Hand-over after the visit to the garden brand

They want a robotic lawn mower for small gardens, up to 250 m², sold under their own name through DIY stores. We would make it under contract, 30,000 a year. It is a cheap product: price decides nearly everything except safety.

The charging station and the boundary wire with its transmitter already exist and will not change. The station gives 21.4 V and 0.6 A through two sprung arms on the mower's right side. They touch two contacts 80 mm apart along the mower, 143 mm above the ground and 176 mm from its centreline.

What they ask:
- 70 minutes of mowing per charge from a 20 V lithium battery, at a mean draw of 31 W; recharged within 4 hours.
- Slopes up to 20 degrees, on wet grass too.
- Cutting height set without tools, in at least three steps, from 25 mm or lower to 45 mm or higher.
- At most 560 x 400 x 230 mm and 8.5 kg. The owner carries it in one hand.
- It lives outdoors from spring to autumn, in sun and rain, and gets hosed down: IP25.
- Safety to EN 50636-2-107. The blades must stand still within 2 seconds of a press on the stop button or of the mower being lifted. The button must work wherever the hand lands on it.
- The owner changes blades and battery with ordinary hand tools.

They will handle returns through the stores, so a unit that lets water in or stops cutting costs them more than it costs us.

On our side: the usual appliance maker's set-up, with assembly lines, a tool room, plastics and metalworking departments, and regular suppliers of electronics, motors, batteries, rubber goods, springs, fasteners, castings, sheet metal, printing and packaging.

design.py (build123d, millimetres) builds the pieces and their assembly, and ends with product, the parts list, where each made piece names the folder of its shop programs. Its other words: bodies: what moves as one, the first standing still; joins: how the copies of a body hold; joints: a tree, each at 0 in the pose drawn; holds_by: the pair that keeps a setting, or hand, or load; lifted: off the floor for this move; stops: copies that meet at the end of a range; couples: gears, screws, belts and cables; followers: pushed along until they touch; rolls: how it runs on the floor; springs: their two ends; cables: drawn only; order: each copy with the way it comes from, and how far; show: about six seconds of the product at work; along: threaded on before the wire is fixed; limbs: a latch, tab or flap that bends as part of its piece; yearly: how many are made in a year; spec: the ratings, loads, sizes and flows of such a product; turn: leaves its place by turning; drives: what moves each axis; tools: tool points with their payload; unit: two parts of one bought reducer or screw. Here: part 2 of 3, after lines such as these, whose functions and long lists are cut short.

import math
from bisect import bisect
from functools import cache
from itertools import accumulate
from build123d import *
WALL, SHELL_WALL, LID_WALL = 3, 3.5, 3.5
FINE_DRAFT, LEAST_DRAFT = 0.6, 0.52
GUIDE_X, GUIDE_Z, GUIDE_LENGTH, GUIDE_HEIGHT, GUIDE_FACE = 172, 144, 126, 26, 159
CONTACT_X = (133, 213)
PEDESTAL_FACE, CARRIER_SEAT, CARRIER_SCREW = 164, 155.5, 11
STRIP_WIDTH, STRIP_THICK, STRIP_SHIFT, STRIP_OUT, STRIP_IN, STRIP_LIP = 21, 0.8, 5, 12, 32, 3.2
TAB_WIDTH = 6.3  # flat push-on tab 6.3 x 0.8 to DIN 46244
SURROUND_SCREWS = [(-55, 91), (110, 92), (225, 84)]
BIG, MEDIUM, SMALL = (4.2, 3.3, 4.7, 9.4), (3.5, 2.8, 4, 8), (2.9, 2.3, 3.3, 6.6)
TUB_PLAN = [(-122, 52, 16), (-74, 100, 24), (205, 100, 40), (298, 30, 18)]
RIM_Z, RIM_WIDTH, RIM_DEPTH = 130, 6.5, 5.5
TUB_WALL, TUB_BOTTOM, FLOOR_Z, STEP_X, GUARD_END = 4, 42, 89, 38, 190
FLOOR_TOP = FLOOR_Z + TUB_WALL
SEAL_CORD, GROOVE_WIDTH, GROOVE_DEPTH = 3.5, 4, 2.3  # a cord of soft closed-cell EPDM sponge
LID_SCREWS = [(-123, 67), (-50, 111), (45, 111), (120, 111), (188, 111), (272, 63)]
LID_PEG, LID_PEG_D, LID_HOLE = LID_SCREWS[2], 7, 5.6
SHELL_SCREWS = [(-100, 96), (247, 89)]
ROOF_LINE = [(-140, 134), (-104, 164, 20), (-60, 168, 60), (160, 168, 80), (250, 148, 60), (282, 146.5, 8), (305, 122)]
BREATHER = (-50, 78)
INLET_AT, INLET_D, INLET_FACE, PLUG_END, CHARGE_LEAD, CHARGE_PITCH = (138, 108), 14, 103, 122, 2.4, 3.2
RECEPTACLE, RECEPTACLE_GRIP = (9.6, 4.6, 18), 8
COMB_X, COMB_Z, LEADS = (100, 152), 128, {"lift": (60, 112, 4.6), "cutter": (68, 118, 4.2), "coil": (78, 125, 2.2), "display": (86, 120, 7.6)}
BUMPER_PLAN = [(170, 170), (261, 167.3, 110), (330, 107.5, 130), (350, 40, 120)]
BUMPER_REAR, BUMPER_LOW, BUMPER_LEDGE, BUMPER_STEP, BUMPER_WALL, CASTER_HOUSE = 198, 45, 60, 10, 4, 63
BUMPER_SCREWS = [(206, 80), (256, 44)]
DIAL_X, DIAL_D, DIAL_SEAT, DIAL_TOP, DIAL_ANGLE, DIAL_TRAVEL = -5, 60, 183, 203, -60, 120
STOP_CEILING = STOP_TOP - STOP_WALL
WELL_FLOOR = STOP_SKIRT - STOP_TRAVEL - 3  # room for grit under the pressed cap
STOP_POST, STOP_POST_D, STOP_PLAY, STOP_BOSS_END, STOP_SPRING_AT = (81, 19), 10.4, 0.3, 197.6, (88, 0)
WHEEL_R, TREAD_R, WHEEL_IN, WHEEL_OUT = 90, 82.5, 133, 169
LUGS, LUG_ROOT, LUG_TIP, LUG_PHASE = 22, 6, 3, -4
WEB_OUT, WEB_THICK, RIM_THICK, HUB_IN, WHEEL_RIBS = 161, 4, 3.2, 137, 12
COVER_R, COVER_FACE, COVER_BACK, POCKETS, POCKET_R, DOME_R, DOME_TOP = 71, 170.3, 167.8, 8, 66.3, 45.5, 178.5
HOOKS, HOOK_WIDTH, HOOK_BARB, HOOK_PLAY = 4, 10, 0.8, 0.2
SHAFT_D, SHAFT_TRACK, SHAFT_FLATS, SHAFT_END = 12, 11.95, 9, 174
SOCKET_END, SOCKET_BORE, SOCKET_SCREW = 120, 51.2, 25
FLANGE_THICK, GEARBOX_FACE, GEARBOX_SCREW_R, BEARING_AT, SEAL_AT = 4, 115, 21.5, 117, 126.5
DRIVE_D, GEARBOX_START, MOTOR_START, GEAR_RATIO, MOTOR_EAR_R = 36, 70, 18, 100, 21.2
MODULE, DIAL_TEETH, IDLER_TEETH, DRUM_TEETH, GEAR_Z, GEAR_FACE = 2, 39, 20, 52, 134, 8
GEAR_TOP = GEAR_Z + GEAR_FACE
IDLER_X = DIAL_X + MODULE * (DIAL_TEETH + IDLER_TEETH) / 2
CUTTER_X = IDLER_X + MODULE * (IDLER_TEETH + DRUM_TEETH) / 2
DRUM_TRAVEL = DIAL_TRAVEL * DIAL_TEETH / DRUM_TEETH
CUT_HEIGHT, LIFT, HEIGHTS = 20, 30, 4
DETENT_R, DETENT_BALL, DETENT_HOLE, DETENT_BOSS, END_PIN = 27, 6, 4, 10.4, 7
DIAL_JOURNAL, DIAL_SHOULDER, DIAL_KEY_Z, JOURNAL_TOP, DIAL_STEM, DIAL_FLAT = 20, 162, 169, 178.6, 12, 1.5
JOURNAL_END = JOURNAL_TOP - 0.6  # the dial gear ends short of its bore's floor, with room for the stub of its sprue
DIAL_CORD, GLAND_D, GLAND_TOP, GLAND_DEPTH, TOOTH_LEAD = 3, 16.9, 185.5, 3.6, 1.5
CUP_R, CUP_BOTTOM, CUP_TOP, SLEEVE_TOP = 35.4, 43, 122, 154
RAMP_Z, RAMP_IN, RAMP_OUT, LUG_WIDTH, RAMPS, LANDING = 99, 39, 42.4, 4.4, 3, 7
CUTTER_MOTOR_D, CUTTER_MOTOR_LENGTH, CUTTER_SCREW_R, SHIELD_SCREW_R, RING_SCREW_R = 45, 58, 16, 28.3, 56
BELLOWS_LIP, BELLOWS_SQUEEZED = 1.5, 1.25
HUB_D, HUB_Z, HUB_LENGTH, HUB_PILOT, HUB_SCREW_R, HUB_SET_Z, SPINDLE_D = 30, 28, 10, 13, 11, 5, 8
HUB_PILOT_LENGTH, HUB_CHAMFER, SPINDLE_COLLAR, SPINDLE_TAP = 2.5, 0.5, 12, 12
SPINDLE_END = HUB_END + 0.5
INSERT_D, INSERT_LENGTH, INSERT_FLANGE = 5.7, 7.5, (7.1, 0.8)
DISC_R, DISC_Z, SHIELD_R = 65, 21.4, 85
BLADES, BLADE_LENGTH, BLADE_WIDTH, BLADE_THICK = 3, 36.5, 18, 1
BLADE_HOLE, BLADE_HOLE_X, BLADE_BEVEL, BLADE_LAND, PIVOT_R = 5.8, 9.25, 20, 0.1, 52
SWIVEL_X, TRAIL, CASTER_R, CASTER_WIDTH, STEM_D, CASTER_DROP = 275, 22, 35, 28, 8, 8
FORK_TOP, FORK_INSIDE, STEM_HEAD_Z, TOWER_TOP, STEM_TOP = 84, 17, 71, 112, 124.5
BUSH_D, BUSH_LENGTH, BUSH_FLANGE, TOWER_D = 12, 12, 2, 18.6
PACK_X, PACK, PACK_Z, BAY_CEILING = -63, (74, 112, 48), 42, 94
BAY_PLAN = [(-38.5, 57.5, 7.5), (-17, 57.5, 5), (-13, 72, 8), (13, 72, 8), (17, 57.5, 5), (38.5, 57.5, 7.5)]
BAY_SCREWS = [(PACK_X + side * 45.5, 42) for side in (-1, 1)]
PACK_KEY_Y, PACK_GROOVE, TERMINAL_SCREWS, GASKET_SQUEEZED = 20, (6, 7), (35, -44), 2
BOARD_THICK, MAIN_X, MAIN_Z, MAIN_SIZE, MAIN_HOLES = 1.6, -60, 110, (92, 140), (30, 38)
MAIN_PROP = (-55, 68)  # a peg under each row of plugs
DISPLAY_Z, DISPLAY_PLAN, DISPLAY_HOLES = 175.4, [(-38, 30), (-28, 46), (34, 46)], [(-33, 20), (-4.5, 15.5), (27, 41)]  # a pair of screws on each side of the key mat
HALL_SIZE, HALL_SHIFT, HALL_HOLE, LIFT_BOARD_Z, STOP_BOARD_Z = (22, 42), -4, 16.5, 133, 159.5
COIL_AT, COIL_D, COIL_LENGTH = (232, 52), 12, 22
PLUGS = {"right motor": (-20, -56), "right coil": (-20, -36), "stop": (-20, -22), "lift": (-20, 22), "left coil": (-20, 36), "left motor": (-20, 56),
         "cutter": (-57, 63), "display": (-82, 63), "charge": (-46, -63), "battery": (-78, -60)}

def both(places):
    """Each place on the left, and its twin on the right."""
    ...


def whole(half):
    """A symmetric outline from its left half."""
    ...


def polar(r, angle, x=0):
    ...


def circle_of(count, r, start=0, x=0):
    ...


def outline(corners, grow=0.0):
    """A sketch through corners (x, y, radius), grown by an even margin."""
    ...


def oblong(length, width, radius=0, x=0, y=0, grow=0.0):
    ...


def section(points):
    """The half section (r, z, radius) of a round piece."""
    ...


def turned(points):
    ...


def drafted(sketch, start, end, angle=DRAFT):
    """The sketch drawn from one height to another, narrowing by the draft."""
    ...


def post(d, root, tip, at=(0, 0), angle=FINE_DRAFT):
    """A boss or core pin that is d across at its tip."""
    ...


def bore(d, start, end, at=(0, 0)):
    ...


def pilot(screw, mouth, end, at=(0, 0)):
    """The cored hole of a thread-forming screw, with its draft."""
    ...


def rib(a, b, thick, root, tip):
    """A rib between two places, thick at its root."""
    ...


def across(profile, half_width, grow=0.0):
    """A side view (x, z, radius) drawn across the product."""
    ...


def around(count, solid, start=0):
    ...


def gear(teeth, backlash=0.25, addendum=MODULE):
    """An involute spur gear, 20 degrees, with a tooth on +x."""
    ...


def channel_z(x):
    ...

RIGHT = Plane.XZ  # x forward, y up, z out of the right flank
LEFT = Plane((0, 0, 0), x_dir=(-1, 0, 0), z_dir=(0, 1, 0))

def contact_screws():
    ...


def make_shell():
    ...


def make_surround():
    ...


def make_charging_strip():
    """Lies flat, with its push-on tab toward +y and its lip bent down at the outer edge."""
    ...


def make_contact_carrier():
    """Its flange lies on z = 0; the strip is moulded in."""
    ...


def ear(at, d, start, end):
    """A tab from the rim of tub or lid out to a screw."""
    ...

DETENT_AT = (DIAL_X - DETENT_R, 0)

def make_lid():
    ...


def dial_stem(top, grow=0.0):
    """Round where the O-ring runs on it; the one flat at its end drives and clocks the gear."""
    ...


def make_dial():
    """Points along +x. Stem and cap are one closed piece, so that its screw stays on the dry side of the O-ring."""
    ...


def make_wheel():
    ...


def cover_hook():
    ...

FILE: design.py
@cache
def make_wheel_cover():
    wall, dip = 2.2, COVER_FACE - 4.4
    floor = [(DOME_R, dip), (DOME_R + 3, dip), (DOME_R + 10, COVER_FACE - 1.8), (POCKET_R + 1, COVER_FACE - 1.2)]
    with BuildPart() as cover:
        revolve(section([(0, DOME_TOP), (35, DOME_TOP - 0.8), (41.5, DOME_TOP - 3.6, 14), (DOME_R - 0.3, COVER_FACE + 2.2, 1.5), (DOME_R - 0.2, COVER_FACE), (COVER_R - 0.1, COVER_FACE, 0.8), (COVER_R, COVER_BACK),
                         (POCKET_R + 2, COVER_BACK), (POCKET_R + 1, floor[3][1] - wall), (floor[2][0], floor[2][1] - wall), (floor[1][0], dip - wall), (DOME_R - 0.4, dip - wall),
                         (DOME_R - 0.5, WEB_OUT), (DOME_R - wall, WEB_OUT), (DOME_R - wall - 0.3, COVER_FACE + 0.6), (34.5, DOME_TOP - 0.8 - wall, 8), (0, DOME_TOP - wall)]), Axis.Z)
        # Eight pockets between radial ribs
        half, spoke = 180 / POCKETS, 2.2 / math.sin(math.pi / POCKETS)
        wedge = drafted(outline([(spoke, 0), *((spoke + polar(80, a)[0], polar(80, a)[1]) for a in (-half, half))]), COVER_FACE + 0.3, dip - 1, 3)
        ring = turned([*floor[:3], (POCKET_R - 0.2, floor[3][1]), (POCKET_R, COVER_FACE + 0.2), (DOME_R - 0.1, COVER_FACE + 0.2)])
        pocket = (wedge & ring).solid()
        corners = [e for e in pocket.edges() if e.center().X > 58 and abs(e.center().Y) > 20 and e.length < 2]
        add(around(POCKETS, pocket.fillet(3, corners)), mode=Mode.SUBTRACT)
        add(around(HOOKS, cover_hook().solid(), half))
    return cover.part


def socket_screws():
    return [(i * SOCKET_SCREW, j * SOCKET_SCREW) for i in (-1, 1) for j in (-1, 1)]


@cache
def make_drive_flange():
    face, spigot, shoulder = SOCKET_END + FLANGE_THICK, SOCKET_BORE / 2 - 0.15, BEARING_AT + 8
    with BuildPart() as flange:
        add(drafted(oblong(62, 62, 6), SOCKET_END, face))
        revolve(section([(spigot - 2.9, SOCKET_END), (spigot - 2.8, GEARBOX_FACE), (spigot - 0.6, GEARBOX_FACE), (spigot - 0.05, GEARBOX_FACE + 0.8), (spigot, SOCKET_END)]), Axis.Z)
        revolve(section([(0, GEARBOX_FACE), (17.2, GEARBOX_FACE), (17.3, SOCKET_END + 1), (17.3, face - 1), (17.2, SEAL_AT + 0.5, 1.5), (14.2, SEAL_AT + 1.5), (14.1, SEAL_AT + 5.5), (0, SEAL_AT + 5.5)]), Axis.Z)
        add(around(4, rib((16, 0), (spigot - 1, 0), 2.4, SOCKET_END + 1, GEARBOX_FACE)) + around(4, rib((15.5, 0), (30, 0), 2.4, face - 1, SEAL_AT)))
        add([post(SMALL[3] - 0.6, SOCKET_END + 1, GEARBOX_FACE, at) for at in circle_of(4, GEARBOX_SCREW_R)])
        # Seats of the 6001 bearing and of the 12 x 22 x 5 shaft seal, and the groove of the O-ring
        revolve(section([(0, GEARBOX_FACE), (14.7, GEARBOX_FACE), (14.25, GEARBOX_FACE + 0.6), (14.15, shoulder), (10, shoulder), (10, SEAL_AT), (11, SEAL_AT),
                         (11, SEAL_AT + 5), (11.4, SEAL_AT + 5.5), (0, SEAL_AT + 5.5)]), Axis.Z, mode=Mode.SUBTRACT)
        # Six straight ribs in the drafted seat grip the bearing
        grip = Solid.revolve(section([(14.5, GEARBOX_FACE + 0.7), (13.89, GEARBOX_FACE + 1.6), (13.89, shoulder), (14.5, shoulder)]), 7, Axis.Z)
        add(around(6, grip, 11.5))
        revolve(section([(spigot, SOCKET_END), (spigot + 2.8, SOCKET_END), (spigot + 2.7, SOCKET_END + 1.5), (spigot + 0.05, SOCKET_END + 1.5)]), Axis.Z, mode=Mode.SUBTRACT)
        add([*(bore(BIG[2], SOCKET_END, face, at) for at in socket_screws()),
             *(bore(SMALL[1], GEARBOX_FACE, face - 1.5, at) for at in circle_of(4, GEARBOX_SCREW_R))], mode=Mode.SUBTRACT)
    return flange.part


# ---------------------------------------------------------------- tub, seal and battery bay

AXLES = [Pos(0, 0, WHEEL_R) * side.location for side in (RIGHT, LEFT)]


def tub_room(depth=0.0):
    """The inside of the tub, grown into its wall by depth."""
    room = drafted(outline(whole(TUB_PLAN), depth - TUB_WALL), RIM_Z, TUB_BOTTOM + TUB_WALL - depth)
    return room - across([(STEP_X - TUB_WALL - 0.9, 30), (STEP_X - TUB_WALL, FLOOR_TOP, 5), (320, FLOOR_TOP), (320, 30)], 110, -depth)


def bay(grow, start, end):
    return Pos(PACK_X, 0) * drafted(outline(whole(BAY_PLAN), grow), start, end, FINE_DRAFT)


def motor_socket():
    with BuildPart() as socket:
        add([post(SOCKET_BORE + 6.8, 97, SOCKET_END), *(post(BIG[3], 97, SOCKET_END, at) for at in socket_screws())])
        add(around(4, rib((27, 0), (33, 0), 3.4, 97, SOCKET_END - 1), 45))
    return socket.part.solid()


def main_screws():
    return [(MAIN_X + i * MAIN_HOLES[0], j * MAIN_HOLES[1]) for i in (-1, 1) for j in (-1, 1)]


def tub_cores(grow=0.0):
    """What is hollowed from below in the tall posts."""
    return [post(4.4 + 2 * grow, FLOOR_Z - 1, GEAR_TOP - 17 + grow, (IDLER_X, 0)),
            *(post(3 + 2 * grow, FLOOR_Z - 1, LIFT_BOARD_Z - 12 + grow, at) for at in both([(SWIVEL_X, HALL_HOLE)]))]


def comb(x, side):
    """A tall rib with a slot for each lead that runs along this side."""
    leads = LEADS.values() if side > 0 else [LEADS["coil"], (*LEADS["cutter"][:2], CHARGE_LEAD + CHARGE_PITCH)]
    slots = [rib((x - 3, side * y), (x + 3, side * y), room + 0.4, COMB_Z + 1, z - room / 2) for y, z, room in leads]
    return rib((x, side * 54), (x, side * 98), 2.8, FLOOR_Z + 1, COMB_Z) - slots


@cache
def make_tub():
    plan, bay_top = whole(TUB_PLAN), BAY_CEILING + TUB_WALL
    with BuildPart() as tub:
        add([drafted(outline(plan), RIM_Z, TUB_BOTTOM), drafted(outline(plan, RIM_WIDTH), RIM_Z, RIM_Z - RIM_DEPTH)])
        add([ear(at, 11, RIM_Z, RIM_Z - 4) for at in both(LID_SCREWS + SHELL_SCREWS)])
        add([post(BIG[3], RIM_Z - 2, RIM_Z - 16, at) for at in both(LID_SCREWS)] + [post(LID_PEG_D, RIM_Z - 1, RIM_Z + 1.3, at, 5) for at in both([LID_PEG])])
        add([axle * motor_socket() for axle in AXLES])
        add(tub_room(), mode=Mode.SUBTRACT)
        # The room of the cutter between two guard walls, and the groove of the lid seal
        add([drafted(oblong(300, 193.4, 1.5, STEP_X + 149.4), 30, FLOOR_Z, FINE_DRAFT),
             across([(GUARD_END - 14, 30), (GUARD_END + 6, FLOOR_Z), (340, FLOOR_Z), (340, 30)], 110)], mode=Mode.SUBTRACT)
        add(drafted(outline(plan, GROOVE_WIDTH), RIM_Z, RIM_Z - GROOVE_DEPTH) - drafted(outline(plan), RIM_Z - GROOVE_DEPTH, RIM_Z), mode=Mode.SUBTRACT)
        # Battery bay and the bosses on and round it
        add(bay(WALL, TUB_BOTTOM + 1, bay_top))
        add([*(post(BIG[3], TUB_BOTTOM + 1, TUB_BOTTOM + 15, at) for at in both(BAY_SCREWS)), *(post(SMALL[3], bay_top - 1, MAIN_Z, at) for at in main_screws()),
             *(post(3.4, bay_top - 1, MAIN_Z, at) for at in both([MAIN_PROP])), *(post(SMALL[3], bay_top - 1, bay_top + 8.5, (PACK_X, y)) for y in TERMINAL_SCREWS)])
        # Guide sleeve, idler post, caster tower, coil sockets, bosses for clamp ring and bumper, ribs and the combs for the leads
        add([Pos(CUTTER_X, 0) * turned([(0, FLOOR_Z + 1), (RAMP_IN - 0.23, FLOOR_Z + 1), (RAMP_IN - 0.8, SLEEVE_TOP), (0, SLEEVE_TOP)]),
             post(9, FLOOR_Z + 1, GEAR_TOP + 0.3, (IDLER_X, 0), 0.5), *(Pos(IDLER_X, 0) * web for web in around(4, rib((3, 0), (9, 0), 2.8, FLOOR_Z + 1, GEAR_Z), 45)),
             post(TOWER_D, FLOOR_Z + 1, TOWER_TOP, (SWIVEL_X, 0)), post(TOWER_D, FLOOR_Z + 1, FORK_TOP + BUSH_FLANGE, (SWIVEL_X, 0)),
             *(post(SMALL[3], FLOOR_Z + 1, LIFT_BOARD_Z, at) for at in both([(SWIVEL_X, HALL_HOLE)])),
             *(post(COIL_D + 4.6, FLOOR_Z + 1, FLOOR_TOP + 10, at) for at in both([COIL_AT])),
             *(post(BIG[3], FLOOR_Z + 1, FLOOR_Z + 15.5, at) for at in both(BUMPER_SCREWS)),
             *(post(MEDIUM[3], FLOOR_Z + 1, FLOOR_Z + 12.5, at) for at in circle_of(4, RING_SCREW_R, 45, CUTTER_X))])
        add([rib((190, -98), (190, 98), 2.6, FLOOR_Z + 1, FLOOR_TOP + 10), rib((190, 0), (SWIVEL_X - 8, 0), 2.6, FLOOR_Z + 1, FLOOR_TOP + 10),
             *(rib((62, side * 58), (62, side * 98), 2.6, FLOOR_Z + 1, FLOOR_TOP + 10) for side in (-1, 1)), *(comb(x, side) for x in COMB_X for side in (-1, 1)),
             *(rib((SWIVEL_X, side * 8), (SWIVEL_X, side * (HALL_HOLE - 2.4)), 2.6, FLOOR_Z + 1, FLOOR_TOP + 10) for side in (-1, 1))])
        add([bay(0, TUB_BOTTOM - 1, BAY_CEILING), drafted(oblong(9, 15, 2, PACK_X), BAY_CEILING - 1, bay_top + 1, 0), *tub_cores(),
             post(2 * CUP_R, SLEEVE_TOP + 1, FLOOR_Z, (CUTTER_X, 0), 0.5),
             *(Pos(CUTTER_X, 0) * slot for slot in around(RAMPS, rib((CUP_R - 2, 0), (RAMP_IN + 2, 0), LUG_WIDTH + 1.8, SLEEVE_TOP + 1, RAMP_Z - 1.4))),
             *(axle * post(SOCKET_BORE - 0.4, SOCKET_END + 1, 94, angle=0.5) for axle in AXLES)], mode=Mode.SUBTRACT)
        add([*(pilot(BIG, RIM_Z + 2, RIM_Z - 13.5, at) for at in both(LID_SCREWS)), *(bore(BIG[2], RIM_Z, RIM_Z - 5, at) for at in both(SHELL_SCREWS)),
             *(pilot(BIG, TUB_BOTTOM, TUB_BOTTOM + 13, at) for at in both(BAY_SCREWS)), *(bore(SMALL[1], MAIN_Z, MAIN_Z - 9.5, at) for at in main_screws()),
             *(pilot(SMALL, BAY_CEILING, BAY_CEILING + 10, (PACK_X, y)) for y in TERMINAL_SCREWS),
             *(pilot(BIG, FLOOR_Z, FLOOR_Z + 13, at) for at in both(BUMPER_SCREWS)),
             *(bore(MEDIUM[1], FLOOR_Z, FLOOR_Z + 10.2, at) for at in circle_of(4, RING_SCREW_R, 45, CUTTER_X)),
             *(bore(SMALL[1], LIFT_BOARD_Z, LIFT_BOARD_Z - 9.5, at) for at in both([(SWIVEL_X, HALL_HOLE)])),
             *(post(COIL_D + 0.5, FLOOR_TOP + 10, FLOOR_TOP, at, LEAST_DRAFT) for at in both([COIL_AT])), pilot(BIG, GEAR_TOP + 1, GEAR_TOP - 14, (IDLER_X, 0)),
             *(axle * pilot(BIG, SOCKET_END, 99.4, at) for axle in AXLES for at in socket_screws()), RIGHT.location * bore(INLET_D, 90, 104, INLET_AT),
             bore(BUSH_D, FORK_TOP + BUSH_FLANGE, TOWER_TOP, (SWIVEL_X, 0))], mode=Mode.SUBTRACT)
        # The key of the pack
        add(rib((PACK_X + PACK[0] / 2 - PACK_GROOVE[0] + 1.5, PACK_KEY_Y), (PACK_X + BAY_PLAN[-1][0] + 1.8, PACK_KEY_Y), 3.4, BAY_CEILING + 1, TUB_BOTTOM + 1))
        # Three straight ribs in each socket grip the coil
        inside, outside = COIL_D / 2 - 0.11, COIL_D / 2 + 0.6
        grip = Solid.revolve(section([(inside, FLOOR_TOP - 0.5), (outside, FLOOR_TOP - 0.5), (outside, FLOOR_TOP + 9.5), (inside, FLOOR_TOP + 8.3)]), 10, Axis.Z)
        add([Pos(*at) * ridge for at in both([COIL_AT]) for ridge in around(3, grip, 25)])
    return tub.part


@cache
def make_lid_seal():
    path = outline(whole(TUB_PLAN), GROOVE_WIDTH / 2).outer_wire()
    with BuildPart() as seal:
        with BuildSketch(Plane(path @ 0, z_dir=path % 0)):
            Circle(SEAL_CORD / 2)
        sweep(path=path)
    return seal.part


COVER_INSIDE, GASKET, GASKET_HOLE, GASKET_STRIP = TUB_BOTTOM - GASKET_SQUEEZED, 3, 7.6, (22, 30)
BAY_COVER_PLAN = whole([(PACK_X + x, y, r) for x, y, r in ((-52.5, 49, 8), (-42, 64, 10), (-16, 78, 10), (16, 78, 10), (42, 64, 10), (52.5, 49, 8))])
BAY_COVER_RIM, BAY_RIB, BAY_RIB_PITCH, BAY_RIBS_ACROSS, BAY_RIBS_ALONG = 6.4, 1.8, 22, 6, 4


def gasket_windows():
    """Three openings, between which two strips carry the pack."""
    (inner, outer), half = GASKET_STRIP, BAY_PLAN[-1][0]
    end = [(-half, outer, 2), *BAY_PLAN, (half, outer, 2)]
    windows = [whole([(-half, inner, 2), (half, inner, 2)]), end[::-1], [(x, -y, r) for x, y, r in end]]
    return [[(PACK_X + x, y, r) for x, y, r in window] for window in windows]


@cache
def make_battery_cover():
    """A rim and a grid of ribs keep its ends, which reach past the screws, flat on the gasket."""
    outside = COVER_INSIDE - 2.8
    low = outside - BAY_COVER_RIM
    ys, xs = ([(k - (count - 1) / 2) * BAY_RIB_PITCH for k in range(count)] for count in (BAY_RIBS_ACROSS, BAY_RIBS_ALONG))
    ribs = [*(rib((PACK_X - 60, y), (PACK_X + 60, y), BAY_RIB, outside + 1, low + 0.2) for y in ys), *(rib((PACK_X + x, -90), (PACK_X + x, 90), BAY_RIB, outside + 1, low + 0.2) for x in xs)]
    within = drafted(outline(BAY_COVER_PLAN, -1), COVER_INSIDE, low)
    with BuildPart() as cover:
        add(drafted(outline(BAY_COVER_PLAN), COVER_INSIDE, low))
        add(drafted(outline(BAY_COVER_PLAN, -2.2), low, outside), mode=Mode.SUBTRACT)
        add([post(GASKET_HOLE - 0.4, COVER_INSIDE - 1, TUB_BOTTOM, at, 3) for at in both(BAY_SCREWS)])
        add([(one & within).solid() for one in ribs])
        add([bore(BIG[2], outside, TUB_BOTTOM, at) for at in both(BAY_SCREWS)], mode=Mode.SUBTRACT)
    return cover.part


@cache
def make_battery_gasket():
    """Closed-cell EPDM foam: seals the bay and cushions the pack."""
    with BuildPart() as gasket:
        extrude(outline(BAY_COVER_PLAN), amount=GASKET)
        for window in gasket_windows():
            extrude(outline(window), amount=GASKET, mode=Mode.SUBTRACT)
        with Locations(*((x, y, GASKET) for x, y in both(BAY_SCREWS))):
            Hole(GASKET_HOLE / 2)
    return gasket.part


# ---------------------------------------------------------------- bumper

def bumper_body(depth):
    """A deck under the nose of the tub, whose wall steps out to the skirt; depth behind its skin."""
    plan = whole(BUMPER_PLAN)
    skirt = drafted(outline(plan, -depth), BUMPER_LOW, BUMPER_LEDGE - depth)
    return skirt.fuse(drafted(outline(plan, -depth - BUMPER_STEP), BUMPER_LEDGE - 2 * BUMPER_WALL, FLOOR_Z - depth)).solid()


def fork_slot():
    """The bumper comes off over the trailing caster."""
    return drafted(oblong(130, 54, 6, SWIVEL_X + 15 - 65), FLOOR_Z - BUMPER_WALL - 1, FLOOR_Z + 1, 0)


@cache
def make_bumper():
    """Backs the skirt against knocks, and shuts the nose from below against feet and hands."""
    root, tip, rear = FLOOR_Z - 1, BUMPER_LOW + 2, SWIVEL_X - 53
    room = bumper_body(BUMPER_WALL / 2)
    with BuildPart() as bumper:
        add(bumper_body(0))
        add(bumper_body(BUMPER_WALL), mode=Mode.SUBTRACT)
        add(drafted(oblong(60, 400, 0, BUMPER_REAR - 30), BUMPER_LOW, FLOOR_Z, 0), mode=Mode.SUBTRACT)
        # The two walls of the caster's house, and a grid of ribs beside them
        ribs = [rib((rear, y), (SWIVEL_X + 90, y), 3.4, root, tip) for _, y in both([(0, CASTER_HOUSE), (0, CASTER_HOUSE + 50)])]
        ribs += [rib((x, side * start), (x, side * 175), 3.4, root, tip) for x, start in ((rear, 40), (SWIVEL_X - 8, CASTER_HOUSE)) for side in (-1, 1)]
        add([web & room for web in ribs])
        add([fork_slot(), *(bore(BIG[2], FLOOR_Z - BUMPER_WALL, FLOOR_Z, at) for at in both(BUMPER_SCREWS)),
             *(bore(12, FLOOR_Z - BUMPER_WALL, FLOOR_Z, at) for at in both(SHELL_SCREWS[1:]))], mode=Mode.SUBTRACT)
    return bumper.part

# ---------------------------------------------------------------- height gears, lift and cutter

@cache
def make_dial_gear():
    web, rim, journal = GEAR_TOP - 2.6, MODULE * (DIAL_TEETH / 2 - 1.25) - 3, DIAL_JOURNAL / 2
    step, clear = DIAL_TRAVEL / (HEIGHTS - 1), 2 * math.degrees(math.asin((DETENT_BOSS / 2 + END_PIN / 2 + 0.07) / 2 / DETENT_R))
    with BuildPart() as wheel:
        extrude(Pos(0, 0, GEAR_Z) * gear(DIAL_TEETH), amount=GEAR_FACE)
        revolve(section([(0, GEAR_TOP), (journal + 2.9, GEAR_TOP), (journal + 2.6, DIAL_SHOULDER), (journal + 0.15, DIAL_SHOULDER), (journal, JOURNAL_END - 0.5), (journal - 0.4, JOURNAL_END), (0, JOURNAL_END)]), Axis.Z)
        revolve(section([(0, GEAR_Z), (rim + 0.1, GEAR_Z), (rim, web, 1), (journal + 0.3, web), (journal, DIAL_SHOULDER - 2.6),
                         (journal - 2.7, DIAL_SHOULDER - 2.6), (journal - 2.8, DIAL_KEY_Z - 3), (0, DIAL_KEY_Z - 3)]), Axis.Z, mode=Mode.SUBTRACT)
        # Two pins end the travel at the lid's detent boss; the ball clicks into four holes between them
        pins = [polar(DETENT_R, angle) for angle in (180 + clear, 180 - DIAL_TRAVEL - clear)]
        add([post(END_PIN, GEAR_TOP - 1, GEAR_TOP + 5, at) for at in pins])
        add([*(post(2.8, GEAR_Z, GEAR_TOP + 2.6, at) for at in pins), *(bore(DETENT_HOLE, GEAR_Z, GEAR_TOP, polar(DETENT_R, 180 - k * step)) for k in range(HEIGHTS)), bore(BIG[2], GEAR_TOP, DIAL_SEAT),
             Rot(0, 0, DIAL_ANGLE) * dial_stem(DIAL_SEAT, 0.05)], mode=Mode.SUBTRACT)
    return wheel.part


@cache
def make_idler():
    """Its teeth are pointed at their upper ends, and lead the dial gear in as the lid comes down."""
    rim = MODULE * (IDLER_TEETH / 2 - 1.25) - 2.8
    with BuildPart() as idler:
        extrude(gear(IDLER_TEETH), amount=GEAR_FACE - TOOTH_LEAD)
        loft([Pos(0, 0, GEAR_FACE - TOOTH_LEAD) * gear(IDLER_TEETH), Pos(0, 0, GEAR_FACE) * gear(IDLER_TEETH, 2, 0.6)], ruled=True)
        revolve(section([(7.4, 0), (rim + 0.1, 0), (rim, GEAR_FACE - 2.6, 1), (7.5, GEAR_FACE - 2.6, 1)]), Axis.Z, mode=Mode.SUBTRACT)
        add(post(9.3, 0, GEAR_FACE), mode=Mode.SUBTRACT)
    return idler.part


def ramp_faces():
    """A level landing at each height, so that the cutter's load cannot turn the dial, and a helical flight after it.
    The lowest landing ends at a wall: with the drum turned against the cup's lugs and the dial at its own stop, the teeth stand ready to mesh."""
    step, rise, radii = DRUM_TRAVEL / (HEIGHTS - 1), LIFT / (HEIGHTS - 1), (RAMP_IN - 2, RAMP_OUT + 2)
    lead, faces = rise * 360 / (step - LANDING), []
    for k in range(HEIGHTS):
        z, start, end = RAMP_Z + k * rise, LANDING / 2 - k * step, -LANDING / 2 - k * step
        faces.append(Face.make_surface_from_curves(*(Edge.make_three_point_arc(*((*polar(r, a), z) for a in (start, (start + end) / 2, end))) for r in radii)))
        climb = rise if k < HEIGHTS - 1 else rise / 2
        faces.append(Rot(0, 0, end) * Face.make_surface_from_curves(*(Edge.make_helix(lead, climb, r, (0, 0, z), lefthand=True) for r in radii)))
    return faces


@cache
def make_drum():
    floor, top = FLOOR_TOP + 2.4, RAMP_Z + LIFT + 4
    with BuildPart() as drum:
        extrude(Pos(0, 0, GEAR_Z) * gear(DRUM_TEETH), amount=GEAR_FACE)
        add(post(97.6, GEAR_Z + 1, FLOOR_TOP, angle=0.55))
        revolve(section([(0, FLOOR_TOP), (RAMP_IN, FLOOR_TOP), (RAMP_IN + 0.36, top), (RAMP_OUT - 0.36, top), (RAMP_OUT, floor), (46.3, floor), (46.75, GEAR_TOP), (0, GEAR_TOP)]), Axis.Z, mode=Mode.SUBTRACT)
        for face in ramp_faces():
            add(around(RAMPS, Solid.extrude(face, (0, 0.7, 40))), mode=Mode.SUBTRACT)
    return drum.part


@cache
def make_motor_cup():
    floor, lean = CUP_BOTTOM + WALL, (CUP_TOP - CUP_BOTTOM) * math.tan(math.radians(0.5))
    lug = outline([(-LUG_WIDTH / 2 - 0.2, CUP_TOP), (-LUG_WIDTH / 2 + 0.02, RAMP_Z, LUG_WIDTH / 2 - 0.01), (LUG_WIDTH / 2 - 0.02, RAMP_Z, LUG_WIDTH / 2 - 0.01), (LUG_WIDTH / 2 + 0.2, CUP_TOP)])
    with BuildPart() as cup:
        revolve(section([(9.1, CUP_BOTTOM), (19.4, CUP_BOTTOM), (19.5, CUP_BOTTOM - 1.5), (20.3, CUP_BOTTOM - 1.5), (20.4, CUP_BOTTOM), (CUP_R - lean, CUP_BOTTOM, 0.6), (CUP_R, CUP_TOP), (CUP_R - 2.8, CUP_TOP),
                         (CUP_R - lean - 2.8, floor, 1), (9.2, floor)]), Axis.Z)
        # Groove of the O-ring under the motor, outside its shaft and screws
        revolve(section([(19.25, floor), (19.3, floor - 1.2), (21.3, floor - 1.2), (21.35, floor)]), Axis.Z, mode=Mode.SUBTRACT)
        add(around(RAMPS, (Solid.extrude(Plane.YZ.offset(CUP_R - 1.5) * lug, (12, 0, 0)) & post(2 * RAMP_OUT + 2, CUP_TOP, RAMP_Z - 1)).solid()))
        add([post(MEDIUM[3] + 0.6, floor - 1, floor + 10, at) for at in circle_of(3, SHIELD_SCREW_R, 60)])
        add([*(pilot(MEDIUM, CUP_BOTTOM, floor + 8, at) for at in circle_of(3, SHIELD_SCREW_R, 60)),
             *(bore(3.4, CUP_BOTTOM, floor, at) for at in circle_of(4, CUTTER_SCREW_R, 45))], mode=Mode.SUBTRACT)
    return cup.part


BELLOWS_FOLDS = [(37, CUP_BOTTOM), (43, 50), (37.4, 56.5), (43, 63), (37.4, 69.5), (43, 76), (37.4, 82), (43.4, FLOOR_Z - BELLOWS_LIP)]


@cache
def make_bellows():
    half, low, high = 0.65, CUP_BOTTOM - BELLOWS_LIP, FLOOR_Z
    outer, inner = ([(r + side * half, z, 0.6) for r, z in BELLOWS_FOLDS[1:-1]] for side in (1, -1))
    (first, bottom), (last, top) = BELLOWS_FOLDS[0], BELLOWS_FOLDS[-1]
    with BuildPart() as bellows:
        revolve(section([(31.6, low), (first - 0.4, low), *outer, (last + half, top), (50.4, top), (50.4, high), (last + 0.6, high), *inner[::-1], (first - half, bottom), (31.6, bottom)]), Axis.Z)
    return bellows.part


@cache
def make_clamp_ring():
    """A narrow bead squeezes the lip of the bellows; a deep rim keeps the ring flat between its screws.
    Four feet meet the shield just past the highest cut, and carry any push on the cutter from below into the tub's floor."""
    low, lip, bead, rim = FLOOR_Z - 4, FLOOR_Z - BELLOWS_LIP, FLOOR_Z - BELLOWS_SQUEEZED + 0.05, RING_SCREW_R + 4
    with BuildPart() as ring:
        revolve(section([(44.8, low, 0.5), (rim, low), (rim + 0.1, low - 6), (rim + 2.4, low - 6), (rim + 2.6, FLOOR_Z), (51.2, FLOOR_Z), (51.1, lip),
                         (48.6, lip), (48.3, bead), (47.1, bead), (46.8, lip), (44.9, lip)]), Axis.Z)
        foot = CUP_BOTTOM - BELLOWS_SQUEEZED + LIFT + 0.3
        add(around(4, rib((48.5, 0), (rim + 1.4, 0), 3, low + 1, foot)))
        with Locations((0, 0, FLOOR_Z)), PolarLocations(RING_SCREW_R, 4, 45):
            Hole(MEDIUM[2] / 2)
    return ring.part


SHIELD_UNDER = CUP_BOTTOM - 3.8


@cache
def make_shield():
    lip = CUP_BOTTOM - BELLOWS_SQUEEZED
    with BuildPart() as shield:
        revolve(section([(20.55, CUP_BOTTOM), (31.2, CUP_BOTTOM), (31.3, lip), (48, lip, 20), (SHIELD_R - 2, 37, 6), (SHIELD_R, 24), (SHIELD_R - 2.6, 24), (SHIELD_R - 4.3, 34.7, 3.4),
                         (48, SHIELD_UNDER, 18), (23.2, SHIELD_UNDER), (23, 31), (20.75, 31)]), Axis.Z)
        with Locations((0, 0, CUP_BOTTOM)), PolarLocations(SHIELD_SCREW_R, 3, 60):
            Hole(MEDIUM[2] / 2)
    return shield.part


@cache
def make_hub():
    """The end screw draws it against the collar of the motor's shaft; the set screw on the flat carries the torque. It turns clockwise from above, which tightens the end screw."""
    r, pilot, bore_r, low, c = HUB_D / 2, HUB_PILOT / 2, SPINDLE_D / 2, -HUB_PILOT_LENGTH, HUB_CHAMFER
    with BuildPart() as hub:
        revolve(section([(bore_r, low), (pilot - c, low), (pilot, low + c), (pilot, 0), (r - c, 0), (r, c), (r, HUB_LENGTH - c), (r - c, HUB_LENGTH),
                         (bore_r + c, HUB_LENGTH), (bore_r, HUB_LENGTH - c)]), Axis.Z)
        with Locations((0, 0, HUB_LENGTH)), PolarLocations(HUB_SCREW_R, 3, 60):
            Hole(2)
        with Locations(Plane.YZ.offset(r).location * Pos(0, HUB_SET_Z)):
            Cylinder(2, r, align=(Align.CENTER, Align.CENTER, Align.MAX), mode=Mode.SUBTRACT)
    return hub.part


@cache
def make_disc():
    top = DISC_Z + WALL
    with BuildPart() as disc:
        revolve(section([(HUB_PILOT / 2 + 0.1, HUB_Z - WALL), (17, HUB_Z - WALL, 3), (22, DISC_Z, 3), (DISC_R - 0.2, DISC_Z, 1.5), (DISC_R, HUB_Z), (DISC_R - 2.4, HUB_Z), (DISC_R - 2.6, top, 1),
                         (23.4, top, 2), (19.3, HUB_Z - 0.6), (19, 37), (17.2, 37), (17, HUB_Z), (HUB_PILOT / 2 + 0.2, HUB_Z)]), Axis.Z)
        add([post(2 * INSERT_D, top - 1, DISC_Z + INSERT_LENGTH, at) for at in circle_of(BLADES, PIVOT_R)] + around(BLADES, rib((18.5, 0), (DISC_R - 1.5, 0), 2, top - 1, HUB_Z - 1)))
        add([*(bore(d, DISC_Z, DISC_Z + deep, at) for at in circle_of(BLADES, PIVOT_R) for d, deep in ((INSERT_D - 0.1, INSERT_LENGTH), (INSERT_FLANGE[0] + 0.2, INSERT_FLANGE[1]))),
             *(bore(4.5, DISC_Z, HUB_Z, at) for at in circle_of(3, HUB_SCREW_R, 60))], mode=Mode.SUBTRACT)
    return disc.part


@cache
def make_blade():
    half, bevel = BLADE_WIDTH / 2, (BLADE_THICK - BLADE_LAND) / math.tan(math.radians(BLADE_BEVEL))
    with BuildPart() as blade:
        extrude(Plane.YZ * outline([(-half, 0), (half, 0), (half, BLADE_LAND), (half - bevel, BLADE_THICK), (bevel - half, BLADE_THICK), (-half, BLADE_LAND)]), amount=BLADE_LENGTH / 2, both=True)
        with Locations((-BLADE_HOLE_X, 0, BLADE_THICK), (BLADE_HOLE_X, 0, BLADE_THICK)):
            Hole(BLADE_HOLE / 2)
    return blade.part


BLADE_SCREW = [(0, -2.6), (4.4, -2.6), (5, -2), (5, 0), (2.75, 0), (2.75, DISC_Z - CUT_HEIGHT), (2, DISC_Z - CUT_HEIGHT), (2, 8.1), (1.5, 8.6), (0, 8.6)]
BLADE_SOCKET = (3, 1.8)  # for a 3 mm hex key


@cache
def make_blade_screw():
    with BuildPart() as screw:
        revolve(section(BLADE_SCREW), Axis.Z)
        with BuildSketch(Plane.XY.offset(BLADE_SCREW[0][1])):
            RegularPolygon(BLADE_SOCKET[0] / 2, 6, major_radius=False)
        extrude(amount=BLADE_SOCKET[1], mode=Mode.SUBTRACT)
    return screw.part


# ---------------------------------------------------------------- caster

STEM_WAIST_Z = (STEM_HEAD_Z + FORK_TOP) / 2


@cache
def make_fork():
    crown, width = FORK_TOP - 1, 2 * FORK_INSIDE + 7.6
    with BuildPart() as fork:
        add(drafted(oblong(46, width, 0, -TRAIL / 2 - 0.5), crown, CASTER_R - 12, 0.5))
        add(across([(-TRAIL - 11.5, FORK_TOP), (-TRAIL - 10, CASTER_R - 10, 10), (-TRAIL + 7.5, CASTER_R - 10, 10), (11, crown - 8), (11.2, FORK_TOP)], 30), mode=Mode.INTERSECT)
        add(drafted(oblong(80, 2 * FORK_INSIDE + 1, 0, -TRAIL / 2), CASTER_R - 15, crown - 3.6, 0.5), mode=Mode.SUBTRACT)
        add([post(15, crown - 1, STEM_HEAD_Z), post(15, crown - 1, FORK_TOP), rib((0, -FORK_INSIDE - 1), (0, FORK_INSIDE + 1), 2.6, crown - 1, STEM_HEAD_Z + 1)])
        add([*(post(STEM_D - 0.1, end, STEM_WAIST_Z, angle=LEAST_DRAFT) for end in (STEM_HEAD_Z, FORK_TOP)), RIGHT.location * bore(STEM_D + 0.2, -30, 30, (-TRAIL, CASTER_R))], mode=Mode.SUBTRACT)
    return fork.part


@cache
def make_caster_wheel():
    half, r = CASTER_WIDTH / 2, STEM_D / 2
    side = [(r + 0.15, 0), (r + 0.3, FORK_INSIDE), (r + 3, FORK_INSIDE), (r + 3.3, 1.6, 1.5), (CASTER_R - 3.6, 1.6, 1.5), (CASTER_R - 3.4, half - 4, 2), (CASTER_R - 3.2, half), (CASTER_R - 1.2, half, 1), (CASTER_R - 0.15, half - 5, 12)]
    with BuildPart() as wheel:
        revolve(section([*side, (CASTER_R, 0), *((p[0], -p[1], *p[2:]) for p in side[:0:-1])]), Axis.Z)
        for end in (-1, 1):
            add(around(6, rib((r + 2, 0), (CASTER_R - 2.5, 0), 2, 0, end * (half - 3))))
    return wheel.part


PIN_HEAD = (13, 2.5)
CLIP_GROOVE = (7, 0.95)  # for an E-clip DIN 6799 7


def headed_pin(length, groove):
    r, rim, high = STEM_D / 2, PIN_HEAD[0] / 2, PIN_HEAD[1]
    with BuildPart() as pin:
        revolve(section([(0, -high), (rim, -high, 0.8), (rim, 0), (r, 0), (r, groove), (CLIP_GROOVE[0] / 2, groove), (CLIP_GROOVE[0] / 2, groove + CLIP_GROOVE[1]), (r, groove + CLIP_GROOVE[1]),
                         (r, length - 0.6), (r - 0.6, length), (0, length)]), Axis.Z)
    return pin.part


STEM_CLIP = TOWER_TOP + BUSH_FLANGE + CASTER_DROP
STEM = (STEM_TOP - STEM_HEAD_Z, STEM_CLIP - STEM_HEAD_Z)
FORK_OUTSIDE = FORK_INSIDE + 3.5
CASTER_PIN = (2 * FORK_OUTSIDE + 4, 2 * FORK_OUTSIDE + 0.1)


@cache
def make_stem():
    return headed_pin(*STEM)


@cache
def make_caster_pin():
    return headed_pin(*CASTER_PIN)


@cache
def make_bush():
    """Six ribs grip the tower. It is longer than the caster's drop, so fork and clip keep it in its seat."""
    r, inside, end = BUSH_D / 2, STEM_D / 2 + 0.12, BUSH_LENGTH
    with BuildPart() as bush:
        revolve(section([(inside + 0.6, -BUSH_FLANGE), (8.4, -BUSH_FLANGE), (8.5, 0), (r - 0.02, 0), (r - 0.13, end - 0.8), (r - 0.6, end), (inside, end), (inside + 0.12, 0.5 - BUSH_FLANGE)]), Axis.Z)
        add(around(6, Solid.revolve(section([(r - 0.5, 0), (r + 0.11, 0), (r + 0.11, end - 2.4), (r - 0.5, end - 0.6)]), 10, Axis.Z), 25))
    return bush.part


# ---------------------------------------------------------------- boards and springs

def board(corners, holes, pegs=()):
    with BuildPart() as plate:
        extrude(outline(corners), amount=BOARD_THICK)
        with Locations(*((x, y, BOARD_THICK) for x, y in holes)):
            Hole(1.6)
        for at in pegs:
            add(bore(3, 0, BOARD_THICK, at), mode=Mode.SUBTRACT)
    return plate.part


MAIN_CORNERS = whole([(-MAIN_SIZE[0] / 2, MAIN_SIZE[1] / 2 - 12), (12 - MAIN_SIZE[0] / 2, MAIN_SIZE[1] / 2), (MAIN_SIZE[0] / 2, MAIN_SIZE[1] / 2)])
DISPLAY_CORNERS = whole(DISPLAY_PLAN)
HALL_CORNERS = whole([(HALL_SHIFT - HALL_SIZE[0] / 2, HALL_SIZE[1] / 2), (HALL_SHIFT + HALL_SIZE[0] / 2, HALL_SIZE[1] / 2)])
MAIN_FIXINGS = [(x - MAIN_X, y) for x, y in main_screws()]
INLET_PEGS = [(PLUGS["battery"][0] - MAIN_X + side * 8, PLUGS["battery"][1] - 3.2) for side in (-1, 1)]  # of a Molex Mega-Fit header, 2 x 2
DISPLAY_FIXINGS = both(DISPLAY_HOLES)
HALL_FIXINGS = both([(0, HALL_HOLE)])


def make_main_board():
    return board(MAIN_CORNERS, MAIN_FIXINGS, INLET_PEGS)


def make_display_board():
    return board(DISPLAY_CORNERS, DISPLAY_FIXINGS)


@cache
def make_hall_board():
    return board(HALL_CORNERS, HALL_FIXINGS)


BALL_Z = GEAR_TOP + math.sqrt(DETENT_BALL ** 2 - DETENT_HOLE ** 2) / 2
DETENT_SPRING_Z = BALL_Z + 1.95
STOP_SPRING = (1, 15.5, 6, 46, STOP_CEILING - WELL_FLOOR)
DETENT_SPRING = (0.7, 6, 22, 48, DIAL_SEAT - 2.6 - DETENT_SPRING_Z)


@cache
def tube(outside, inside, length):
    with BuildPart() as ring:
        with BuildSketch():
            Circle(outside / 2)
            if inside:
                Circle(inside / 2, mode=Mode.SUBTRACT)
        extrude(amount=length)
    return ring.part


def make_stop_spring():
    return tube(STOP_SPRING[1], STOP_SPRING[1] - 2 * STOP_SPRING[0], STOP_SPRING[4])


def make_detent_spring():
    return tube(DETENT_SPRING[1], DETENT_SPRING[1] - 2 * DETENT_SPRING[0], DETENT_SPRING[4])


# ---------------------------------------------------------------- bought parts

@cache
def round_part(*points):
    with BuildPart() as part:
        revolve(section(list(points)), Axis.Z)
    return part.part


def motor_ears(start, end, hole):
    tab = drafted(oblong(9, 6.6, 3, MOTOR_EAR_R - 1.2), start, end, 0) - bore(hole, start, end, (MOTOR_EAR_R, 0))
    return around(2, tab.solid(), 45)


@cache
def make_wheel_motor():
    r, a, b = DRIVE_D / 2, MOTOR_START, GEARBOX_START
    with BuildPart() as motor:
        revolve(section([(0, a), (r - 1, a), (r, a + 1), (r, b), (14.95, b), (14.95, b + 1), (2.55, b + 1), (2.55, b - 4), (9.2, b - 4), (9.2, a + 6), (2.55, a + 6), (2.55, a + 1.5), (0, a + 1.5)]), Axis.Z)
        add(motor_ears(b - 3, b, 3.2))
    return motor.part


@cache
def make_wheel_rotor():
    a, b = MOTOR_START, GEARBOX_START
    with BuildPart() as rotor:
        revolve(section([(0, a + 2), (2.5, a + 2), (2.5, a + 6.3), (8.8, a + 6.3), (8.8, b - 4.3), (2.5, b - 4.3), (2.5, b + 9), (0, b + 9)]), Axis.Z)
        add(drafted(oblong(2, 6, 0, 3), b + 2, b + 9, 0), mode=Mode.SUBTRACT)
    return rotor.part


@cache
def make_sun_gear():
    """Its bore has a flat, like the motor's shaft."""
    with BuildPart() as pinion:
        add(tube(8, 5.04, 7))
        add(drafted(oblong(1, 4, 0, 2.52), 0, 7, 0))
    return pinion.part


@cache
def make_gearbox():
    r, a, b = DRIVE_D / 2, GEARBOX_START, GEARBOX_FACE
    with BuildPart() as housing:
        revolve(section([(15, a), (r, a), (r, b - 3), (25, b - 3), (25, b), (13.95, b), (13.95, BEARING_AT), (11.5, BEARING_AT), (11.5, b),
                         (SHAFT_D / 2 + 0.03, b), (SHAFT_D / 2 + 0.03, b - 11), (15, b - 11)]), Axis.Z)
        add(motor_ears(a, a + 6, 3))
        add([bore(3.2, b - 3, b, at) for at in circle_of(4, GEARBOX_SCREW_R)], mode=Mode.SUBTRACT)
    return housing.part


@cache
def make_wheel_shaft():
    """The three planet stages and the output shaft with its flats and M8 end. Past the bearing's seat it is thinner, so that the ring slips over the seal's track."""
    a, end, r, track, seat = GEARBOX_START + 1.5, GEARBOX_FACE - 11.2, SHAFT_D / 2, SHAFT_TRACK / 2, BEARING_AT + 8
    stages = [p for z in (a + 9.5, a + 20) for p in ((14.7, z), (5, z), (5, z + 1), (14.7, z + 1))]
    with BuildPart() as shaft:
        revolve(section([(0, a + 8), (4.2, a + 8), (4.2, a), (14.7, a), *stages, (14.7, end), (r, end), (r, seat), (track, seat + 1), (track, WEB_OUT - 0.6), (r - 0.4, WEB_OUT - 0.2),
                         (4, WEB_OUT - 0.2), (4, SHAFT_END - 0.8), (3.2, SHAFT_END), (0, SHAFT_END)]), Axis.Z)
        add([drafted(oblong(SHAFT_D, 4, 0, 0, side * (SHAFT_FLATS / 2 + 2)), HUB_IN, WEB_OUT, 0) for side in (-1, 1)], mode=Mode.SUBTRACT)
    return shaft.part


MOTOR_FACE = CUP_BOTTOM + WALL


@cache
def make_cutter_motor():
    r, a, b, shaft = CUTTER_MOTOR_D / 2, MOTOR_FACE, MOTOR_FACE + CUTTER_MOTOR_LENGTH, SPINDLE_D / 2 + 0.02
    with BuildPart() as motor:
        revolve(section([(shaft, a - 2), (9, a - 2), (9, a), (r - 0.5, a), (r, a + 0.5), (r, b - 1), (r - 1, b), (0, b), (0, b - 1.5), (shaft, b - 1.5), (shaft, b - 9), (12.5, b - 9), (12.5, a + 9), (shaft, a + 9)]), Axis.Z)
        add([bore(3, a, a + 7, at) for at in circle_of(4, CUTTER_SCREW_R, 45)], mode=Mode.SUBTRACT)
    return motor.part


@cache
def make_cutter_rotor():
    """Its shaft has a collar, a flat and a tapped end."""
    a, b, shaft, end = MOTOR_FACE, MOTOR_FACE + CUTTER_MOTOR_LENGTH, SPINDLE_D / 2 - 0.01, SPINDLE_END
    collar, seat = SPINDLE_COLLAR / 2, HUB_Z + HUB_LENGTH
    with BuildPart() as rotor:
        revolve(section([(0, end + SPINDLE_TAP), (2, end + SPINDLE_TAP), (2, end), (shaft - 0.5, end), (shaft, end + 0.5), (shaft, seat), (collar, seat), (collar, a - 2.5), (shaft, a - 2.5),
                         (shaft, a + 9.2), (12, a + 9.2), (12, b - 9.2), (shaft, b - 9.2), (shaft, b - 2), (0, b - 2)]), Axis.Z)
        add(drafted(oblong(2, SPINDLE_D, 0, SPINDLE_D / 2 + 0.5), HUB_Z + HUB_SET_Z - 3, HUB_Z + HUB_SET_Z + 3, 0), mode=Mode.SUBTRACT)
    return rotor.part


def terminal_blades(grow=0.0):
    return [drafted(oblong(8, 0.8, 0, 0, y, grow), 0, -8 - grow, 0) for y in (-12, 0, 12)]


@cache
def make_battery():
    with BuildPart() as pack:
        extrude(oblong(*PACK[:2], 6), amount=PACK[2] - 10)
        fillet(pack.edges().group_by(Axis.Z)[-1], 3)
        extrude(oblong(56, 56, 4), amount=PACK[2])
        add([Pos(0, 0, PACK[2]) * slot for slot in terminal_blades(0.02)], mode=Mode.SUBTRACT)
        extrude(oblong(2 * PACK_GROOVE[0], PACK_GROOVE[1], 1, PACK[0] / 2, PACK_KEY_Y), amount=PACK[2], mode=Mode.SUBTRACT)
    return pack.part


@cache
def make_terminal_block():
    thick = BAY_CEILING - PACK_Z - PACK[2]
    with BuildPart() as block:
        extrude(oblong(18, TERMINAL_SCREWS[0] - TERMINAL_SCREWS[1] + 10, 3, 0, sum(TERMINAL_SCREWS) / 2), amount=thick)
        extrude(oblong(8.6, 14.6, 2), amount=thick + 10)
        add(terminal_blades())
        add([bore(3.2, 0, thick, (0, y)) for y in TERMINAL_SCREWS], mode=Mode.SUBTRACT)
    return block.part


def make_coil():
    r = COIL_D / 2
    return round_part((0, 0), (r - 0.5, 0), (r, 0.5), (r, COIL_LENGTH - 1), (r - 1, COIL_LENGTH), (0, COIL_LENGTH))


def make_breather():
    roof = ROOF_LINE[2][1]
    under = roof - LID_WALL
    return round_part((1.6, under - 1.6), (2.2, under - 1.6), (2.85, under - 0.3), (2.85, under), (2.5, under), (2.5, roof), (6, roof), (6, roof + 3, 1), (0, roof + 3), (0, roof + 1), (1.6, roof + 1))


def plug_nose(grow=0.0):
    """Its flat lets it in one way only."""
    return bore(9.6 + 2 * grow, INLET_FACE - 11, INLET_FACE) - drafted(oblong(4, 12, 0, 5.4 + grow), INLET_FACE - 11, INLET_FACE, 0)


def make_charge_socket():
    """Its rubber body is oversize in the tub's wall."""
    r = INLET_D / 2
    with BuildPart() as socket:
        revolve(section([(0, 88), (r - 0.8, 88), (r + 1.2, 94.6), (r + 1.2, 95.5), (r + 0.6, 95.5), (r + 0.6, 99.7), (r + 3, 99.7), (r + 3, INLET_FACE, 1), (0, INLET_FACE)]), Axis.Z)
        add(plug_nose(), mode=Mode.SUBTRACT)
    return socket.part


def make_charge_plug():
    with BuildPart() as plug:
        revolve(section([(0, INLET_FACE), (7.5, INLET_FACE), (7.5, INLET_FACE + 3), (6, INLET_FACE + 6, 6), (7, PLUG_END - 4, 4), (4.5, PLUG_END), (0, PLUG_END)]), Axis.Z)
        add(plug_nose(0.25))
    return plug.part


@cache
def make_receptacle():
    """An insulated push-on receptacle."""
    width, thick, length = RECEPTACLE
    with BuildPart() as sleeve:
        add(drafted(oblong(width, length, 1, 0, STRIP_IN - RECEPTACLE_GRIP + length / 2), (STRIP_THICK - thick) / 2, (STRIP_THICK + thick) / 2, 0))
        add(drafted(oblong(TAB_WIDTH, 2 * RECEPTACLE_GRIP, 0, 0, STRIP_IN - RECEPTACLE_GRIP), 0, STRIP_THICK, 0), mode=Mode.SUBTRACT)
    return sleeve.part


def make_stem_cap():
    """Stretched over the tower, it shuts the caster's bushes off from the inside of the tub; the lift board keeps it on."""
    inside, low, ceiling = TOWER_D / 2 - 0.3, TOWER_TOP - 8, STEM_TOP + 4
    return round_part((inside, low), (inside + 2, low), (inside + 2, ceiling + 2, 2), (0, ceiling + 2), (0, ceiling), (inside, ceiling))


def make_insert():
    """The shoulder of the blade screw seats on its flange."""
    r, (flange, thick) = INSERT_D / 2, INSERT_FLANGE
    return round_part((2.15, 0), (flange / 2, 0), (flange / 2, thick), (r, thick), (r, INSERT_LENGTH), (2, INSERT_LENGTH), (2, thick))


def make_shaft_seal():
    return round_part((11.12, 0), (11.12, 5), (7, 5), (SHAFT_D / 2 - 0.4, 1.5), (7, 0.5), (8, 3.5), (9.5, 3.5), (9.5, 0))


@cache
def pan_screw(d, length, head, high, point):
    with BuildPart() as screw:
        revolve(section([(0, -length), (0.1 * d if point else 0.39 * d, -length), (d / 2, (0.8 if point else 0.12) * d - length), (d / 2, 0), (head / 2, 0), (head / 2, high, high / 2), (0, high)]), Axis.Z)
        with BuildSketch(Plane.XY.offset(high)):
            Rectangle(head * 0.55, head * 0.12)
            Rectangle(head * 0.12, head * 0.55)
        extrude(amount=-high * 0.6, mode=Mode.SUBTRACT)
    return screw.part


def tapping(size, length):
    return pan_screw(size[0], length, 1.9 * size[0], 0.83 * size[0], True)


@cache
def o_ring(inside, cord):
    with BuildPart() as ring:
        Torus((inside + cord) / 2, cord / 2)
    return ring.part


@cache
def make_e_clip():
    with BuildPart() as clip:
        with BuildSketch():
            Circle(7)
            Circle(CLIP_GROOVE[0] / 2, mode=Mode.SUBTRACT)
            Rectangle(8, 5.8, align=(Align.MIN, Align.CENTER), mode=Mode.SUBTRACT)
        extrude(amount=0.9)
    return clip.part


@cache
def make_wheel_nut():
    with BuildPart() as nut:
        with BuildSketch():
            RegularPolygon(6.5, 6, major_radius=False)
            Circle(4, mode=Mode.SUBTRACT)
        extrude(amount=6.8)
        add(Pos(0, 0, 6.8) * tube(12, 8, 2.4))
    return nut.part


def make_ball():
    with BuildPart() as ball:
        Sphere(DETENT_BALL / 2)
    return ball.part


# ---------------------------------------------------------------- assembly

def down(places, z):
    """Screws that go in from above."""
    return [Pos(x, y, z) for x, y in places]


def up(places, z):
    """Screws that go in from below."""
    return [Pos(x, y, z) * Rot(180, 0, 0) for x, y in places]


SPINDLE, SWIVEL, DIAL_AXIS = Pos(CUTTER_X, 0), Pos(SWIVEL_X, 0), Pos(DIAL_X, 0)
WHEEL_PLACES = [axle * Rot(0, 0, LUG_PHASE - 90) for axle in AXLES]
CASTER_AXLE = Pos(SWIVEL_X - TRAIL, 0, CASTER_R) * LEFT.location
CONTACTS = [Pos(x, -PEDESTAL_FACE, GUIDE_Z) for x in CONTACT_X]
PIVOTS = circle_of(BLADES, PIVOT_R, 0, CUTTER_X)
STOP_POSTS = both([STOP_POST])

if __name__ == "__main__":
    contact_screw = [RIGHT.location * Pos(x, GUIDE_Z, seat) * Rot(180, 0, 0) for x, seat in contact_screws()]
    assembly = Compound(children=[
        Location() * make_tub(),  # Tub-1
        Location() * make_lid(),  # Lid-1
        Location() * make_shell(),  # Shell-1
        Location() * make_surround(),  # Surround-1
        Location() * make_bumper(),  # Bumper-1
        *[place * tapping(BIG, 16) for place in up(both(BUMPER_SCREWS), FLOOR_Z - BUMPER_WALL)],  # Bumper screw
        Pos(0, 0, RIM_Z - GROOVE_DEPTH / 2) * make_lid_seal(),  # Lid seal-1
        *[place * tapping(BIG, 16) for place in down(both(LID_SCREWS), RIM_Z + WALL + 1)],  # Lid screw
        *[place * tapping(BIG, 16) for place in up(both(SHELL_SCREWS), RIM_Z - 4)],  # Shell screw
        *[up([(x, y)], channel_z(x))[0] * tapping(MEDIUM, 13) for x, y in both(SURROUND_SCREWS)],  # Surround screw
        *[place * RIGHT.location * make_contact_carrier() for place in CONTACTS],  # Contact carrier
        *[place * make_charging_strip() for place in CONTACTS],  # Charging strip
        *[place * tapping(SMALL, 16) for place in contact_screw[:2]],  # Contact screw
        contact_screw[2] * tapping(SMALL, 19),  # Contact screw 19-1
        contact_screw[3] * tapping(SMALL, 22),  # Contact screw 22-1
        *[place * make_receptacle() for place in CONTACTS],  # Receptacle
        RIGHT.location * Pos(*INLET_AT) * make_charge_socket(),  # Charge socket-1
        RIGHT.location * Pos(*INLET_AT) * make_charge_plug(),  # Charge plug-1
        Pos(*BREATHER) * make_breather(),  # Breather-1

        *[axle * make_drive_flange() for axle in AXLES],  # Drive flange
        *[axle * make_wheel_motor() for axle in AXLES],  # Wheel motor
        *[axle * make_wheel_rotor() for axle in AXLES],  # Wheel rotor
        *[axle * Pos(0, 0, GEARBOX_START + 2) * make_sun_gear() for axle in AXLES],  # Sun gear
        *[axle * place * pan_screw(3, 8, 5.6, 2.4, False) for axle in AXLES for place in up(circle_of(2, MOTOR_EAR_R, 45), GEARBOX_START - 3)],  # Drive motor screw
        *[axle * make_gearbox() for axle in AXLES],  # Gearbox
        *[place * make_wheel_shaft() for place in WHEEL_PLACES],  # Wheel shaft
        *[axle * Pos(0, 0, BEARING_AT) * tube(28, 17.2, 8) for axle in AXLES],  # Bearing outer ring
        *[axle * Pos(0, 0, BEARING_AT) * tube(17.1, SHAFT_D, 8) for axle in AXLES],  # Bearing inner ring
        *[axle * Pos(0, 0, SEAL_AT) * make_shaft_seal() for axle in AXLES],  # Shaft seal
        *[axle * Pos(0, 0, SOCKET_END + 0.75) * o_ring(51.5, 2) for axle in AXLES],  # Flange O-ring
        *[axle * place * tapping(SMALL, 9.5) for axle in AXLES for place in up(circle_of(4, GEARBOX_SCREW_R), GEARBOX_FACE - 3)],  # Gearbox screw
        *[axle * place * tapping(BIG, 19) for axle in AXLES for place in down(socket_screws(), SOCKET_END + FLANGE_THICK)],  # Flange screw
        *[place * make_wheel() for place in WHEEL_PLACES],  # Wheel
        *[place * make_wheel_cover() for place in WHEEL_PLACES],  # Wheel cover
        *[axle * Pos(0, 0, WEB_OUT) * tube(16, 8.4, 1.6) for axle in AXLES],  # Wheel washer

        *[axle * Pos(0, 0, WEB_OUT + 1.6) * make_wheel_nut() for axle in AXLES],  # Wheel nut

        SWIVEL * Pos(0, 0, FORK_TOP + BUSH_FLANGE) * make_bush(),  # Bush-1
        SWIVEL * Pos(0, 0, TOWER_TOP) * Rot(180, 0, 0) * make_bush(),  # Bush-2
        SWIVEL * make_fork(),  # Fork-1
        SWIVEL * Pos(0, 0, STEM_HEAD_Z) * make_stem(),  # Stem-1
        SWIVEL * Pos(0, 0, STEM_CLIP) * make_e_clip(),  # E-clip-1
        CASTER_AXLE * Pos(0, 0, CASTER_PIN[1] - FORK_OUTSIDE) * make_e_clip(),  # E-clip-2
        CASTER_AXLE * Pos(0, 0, -FORK_OUTSIDE) * make_caster_pin(),  # Caster pin-1
        CASTER_AXLE * make_caster_wheel(),  # Caster wheel-1
        SWIVEL * Pos(0, 0, STEM_TOP) * tube(6, 0, 3),  # Stem magnet-1
        SWIVEL * make_stem_cap(),  # Stem cap-1

        SPINDLE * make_drum(),  # Drum-1
        Location((IDLER_X, 0, GEAR_Z), (0, 0, 180 / IDLER_TEETH)) * make_idler(),  # Idler-1
        Pos(IDLER_X, 0, GEAR_TOP + 0.3) * tube(15, 4.3, 1),  # Wide washer-1
        Pos(IDLER_X, 0, GEAR_TOP + 1.3) * tapping(BIG, 13),  # Idler screw-1
        DIAL_AXIS * make_dial_gear(),  # Dial gear-1
        DIAL_AXIS * Rot(0, 0, DIAL_ANGLE) * make_dial(),  # Dial-1
        DIAL_AXIS * Pos(0, 0, GLAND_TOP - GLAND_DEPTH / 2) * o_ring(DIAL_STEM, DIAL_CORD),  # Dial O-ring-1
        up([(DIAL_X, 0)], DIAL_KEY_Z - 3)[0] * tapping(BIG, 16),  # Dial screw-1
        Pos(*DETENT_AT, BALL_Z) * make_ball(),  # Detent ball-1
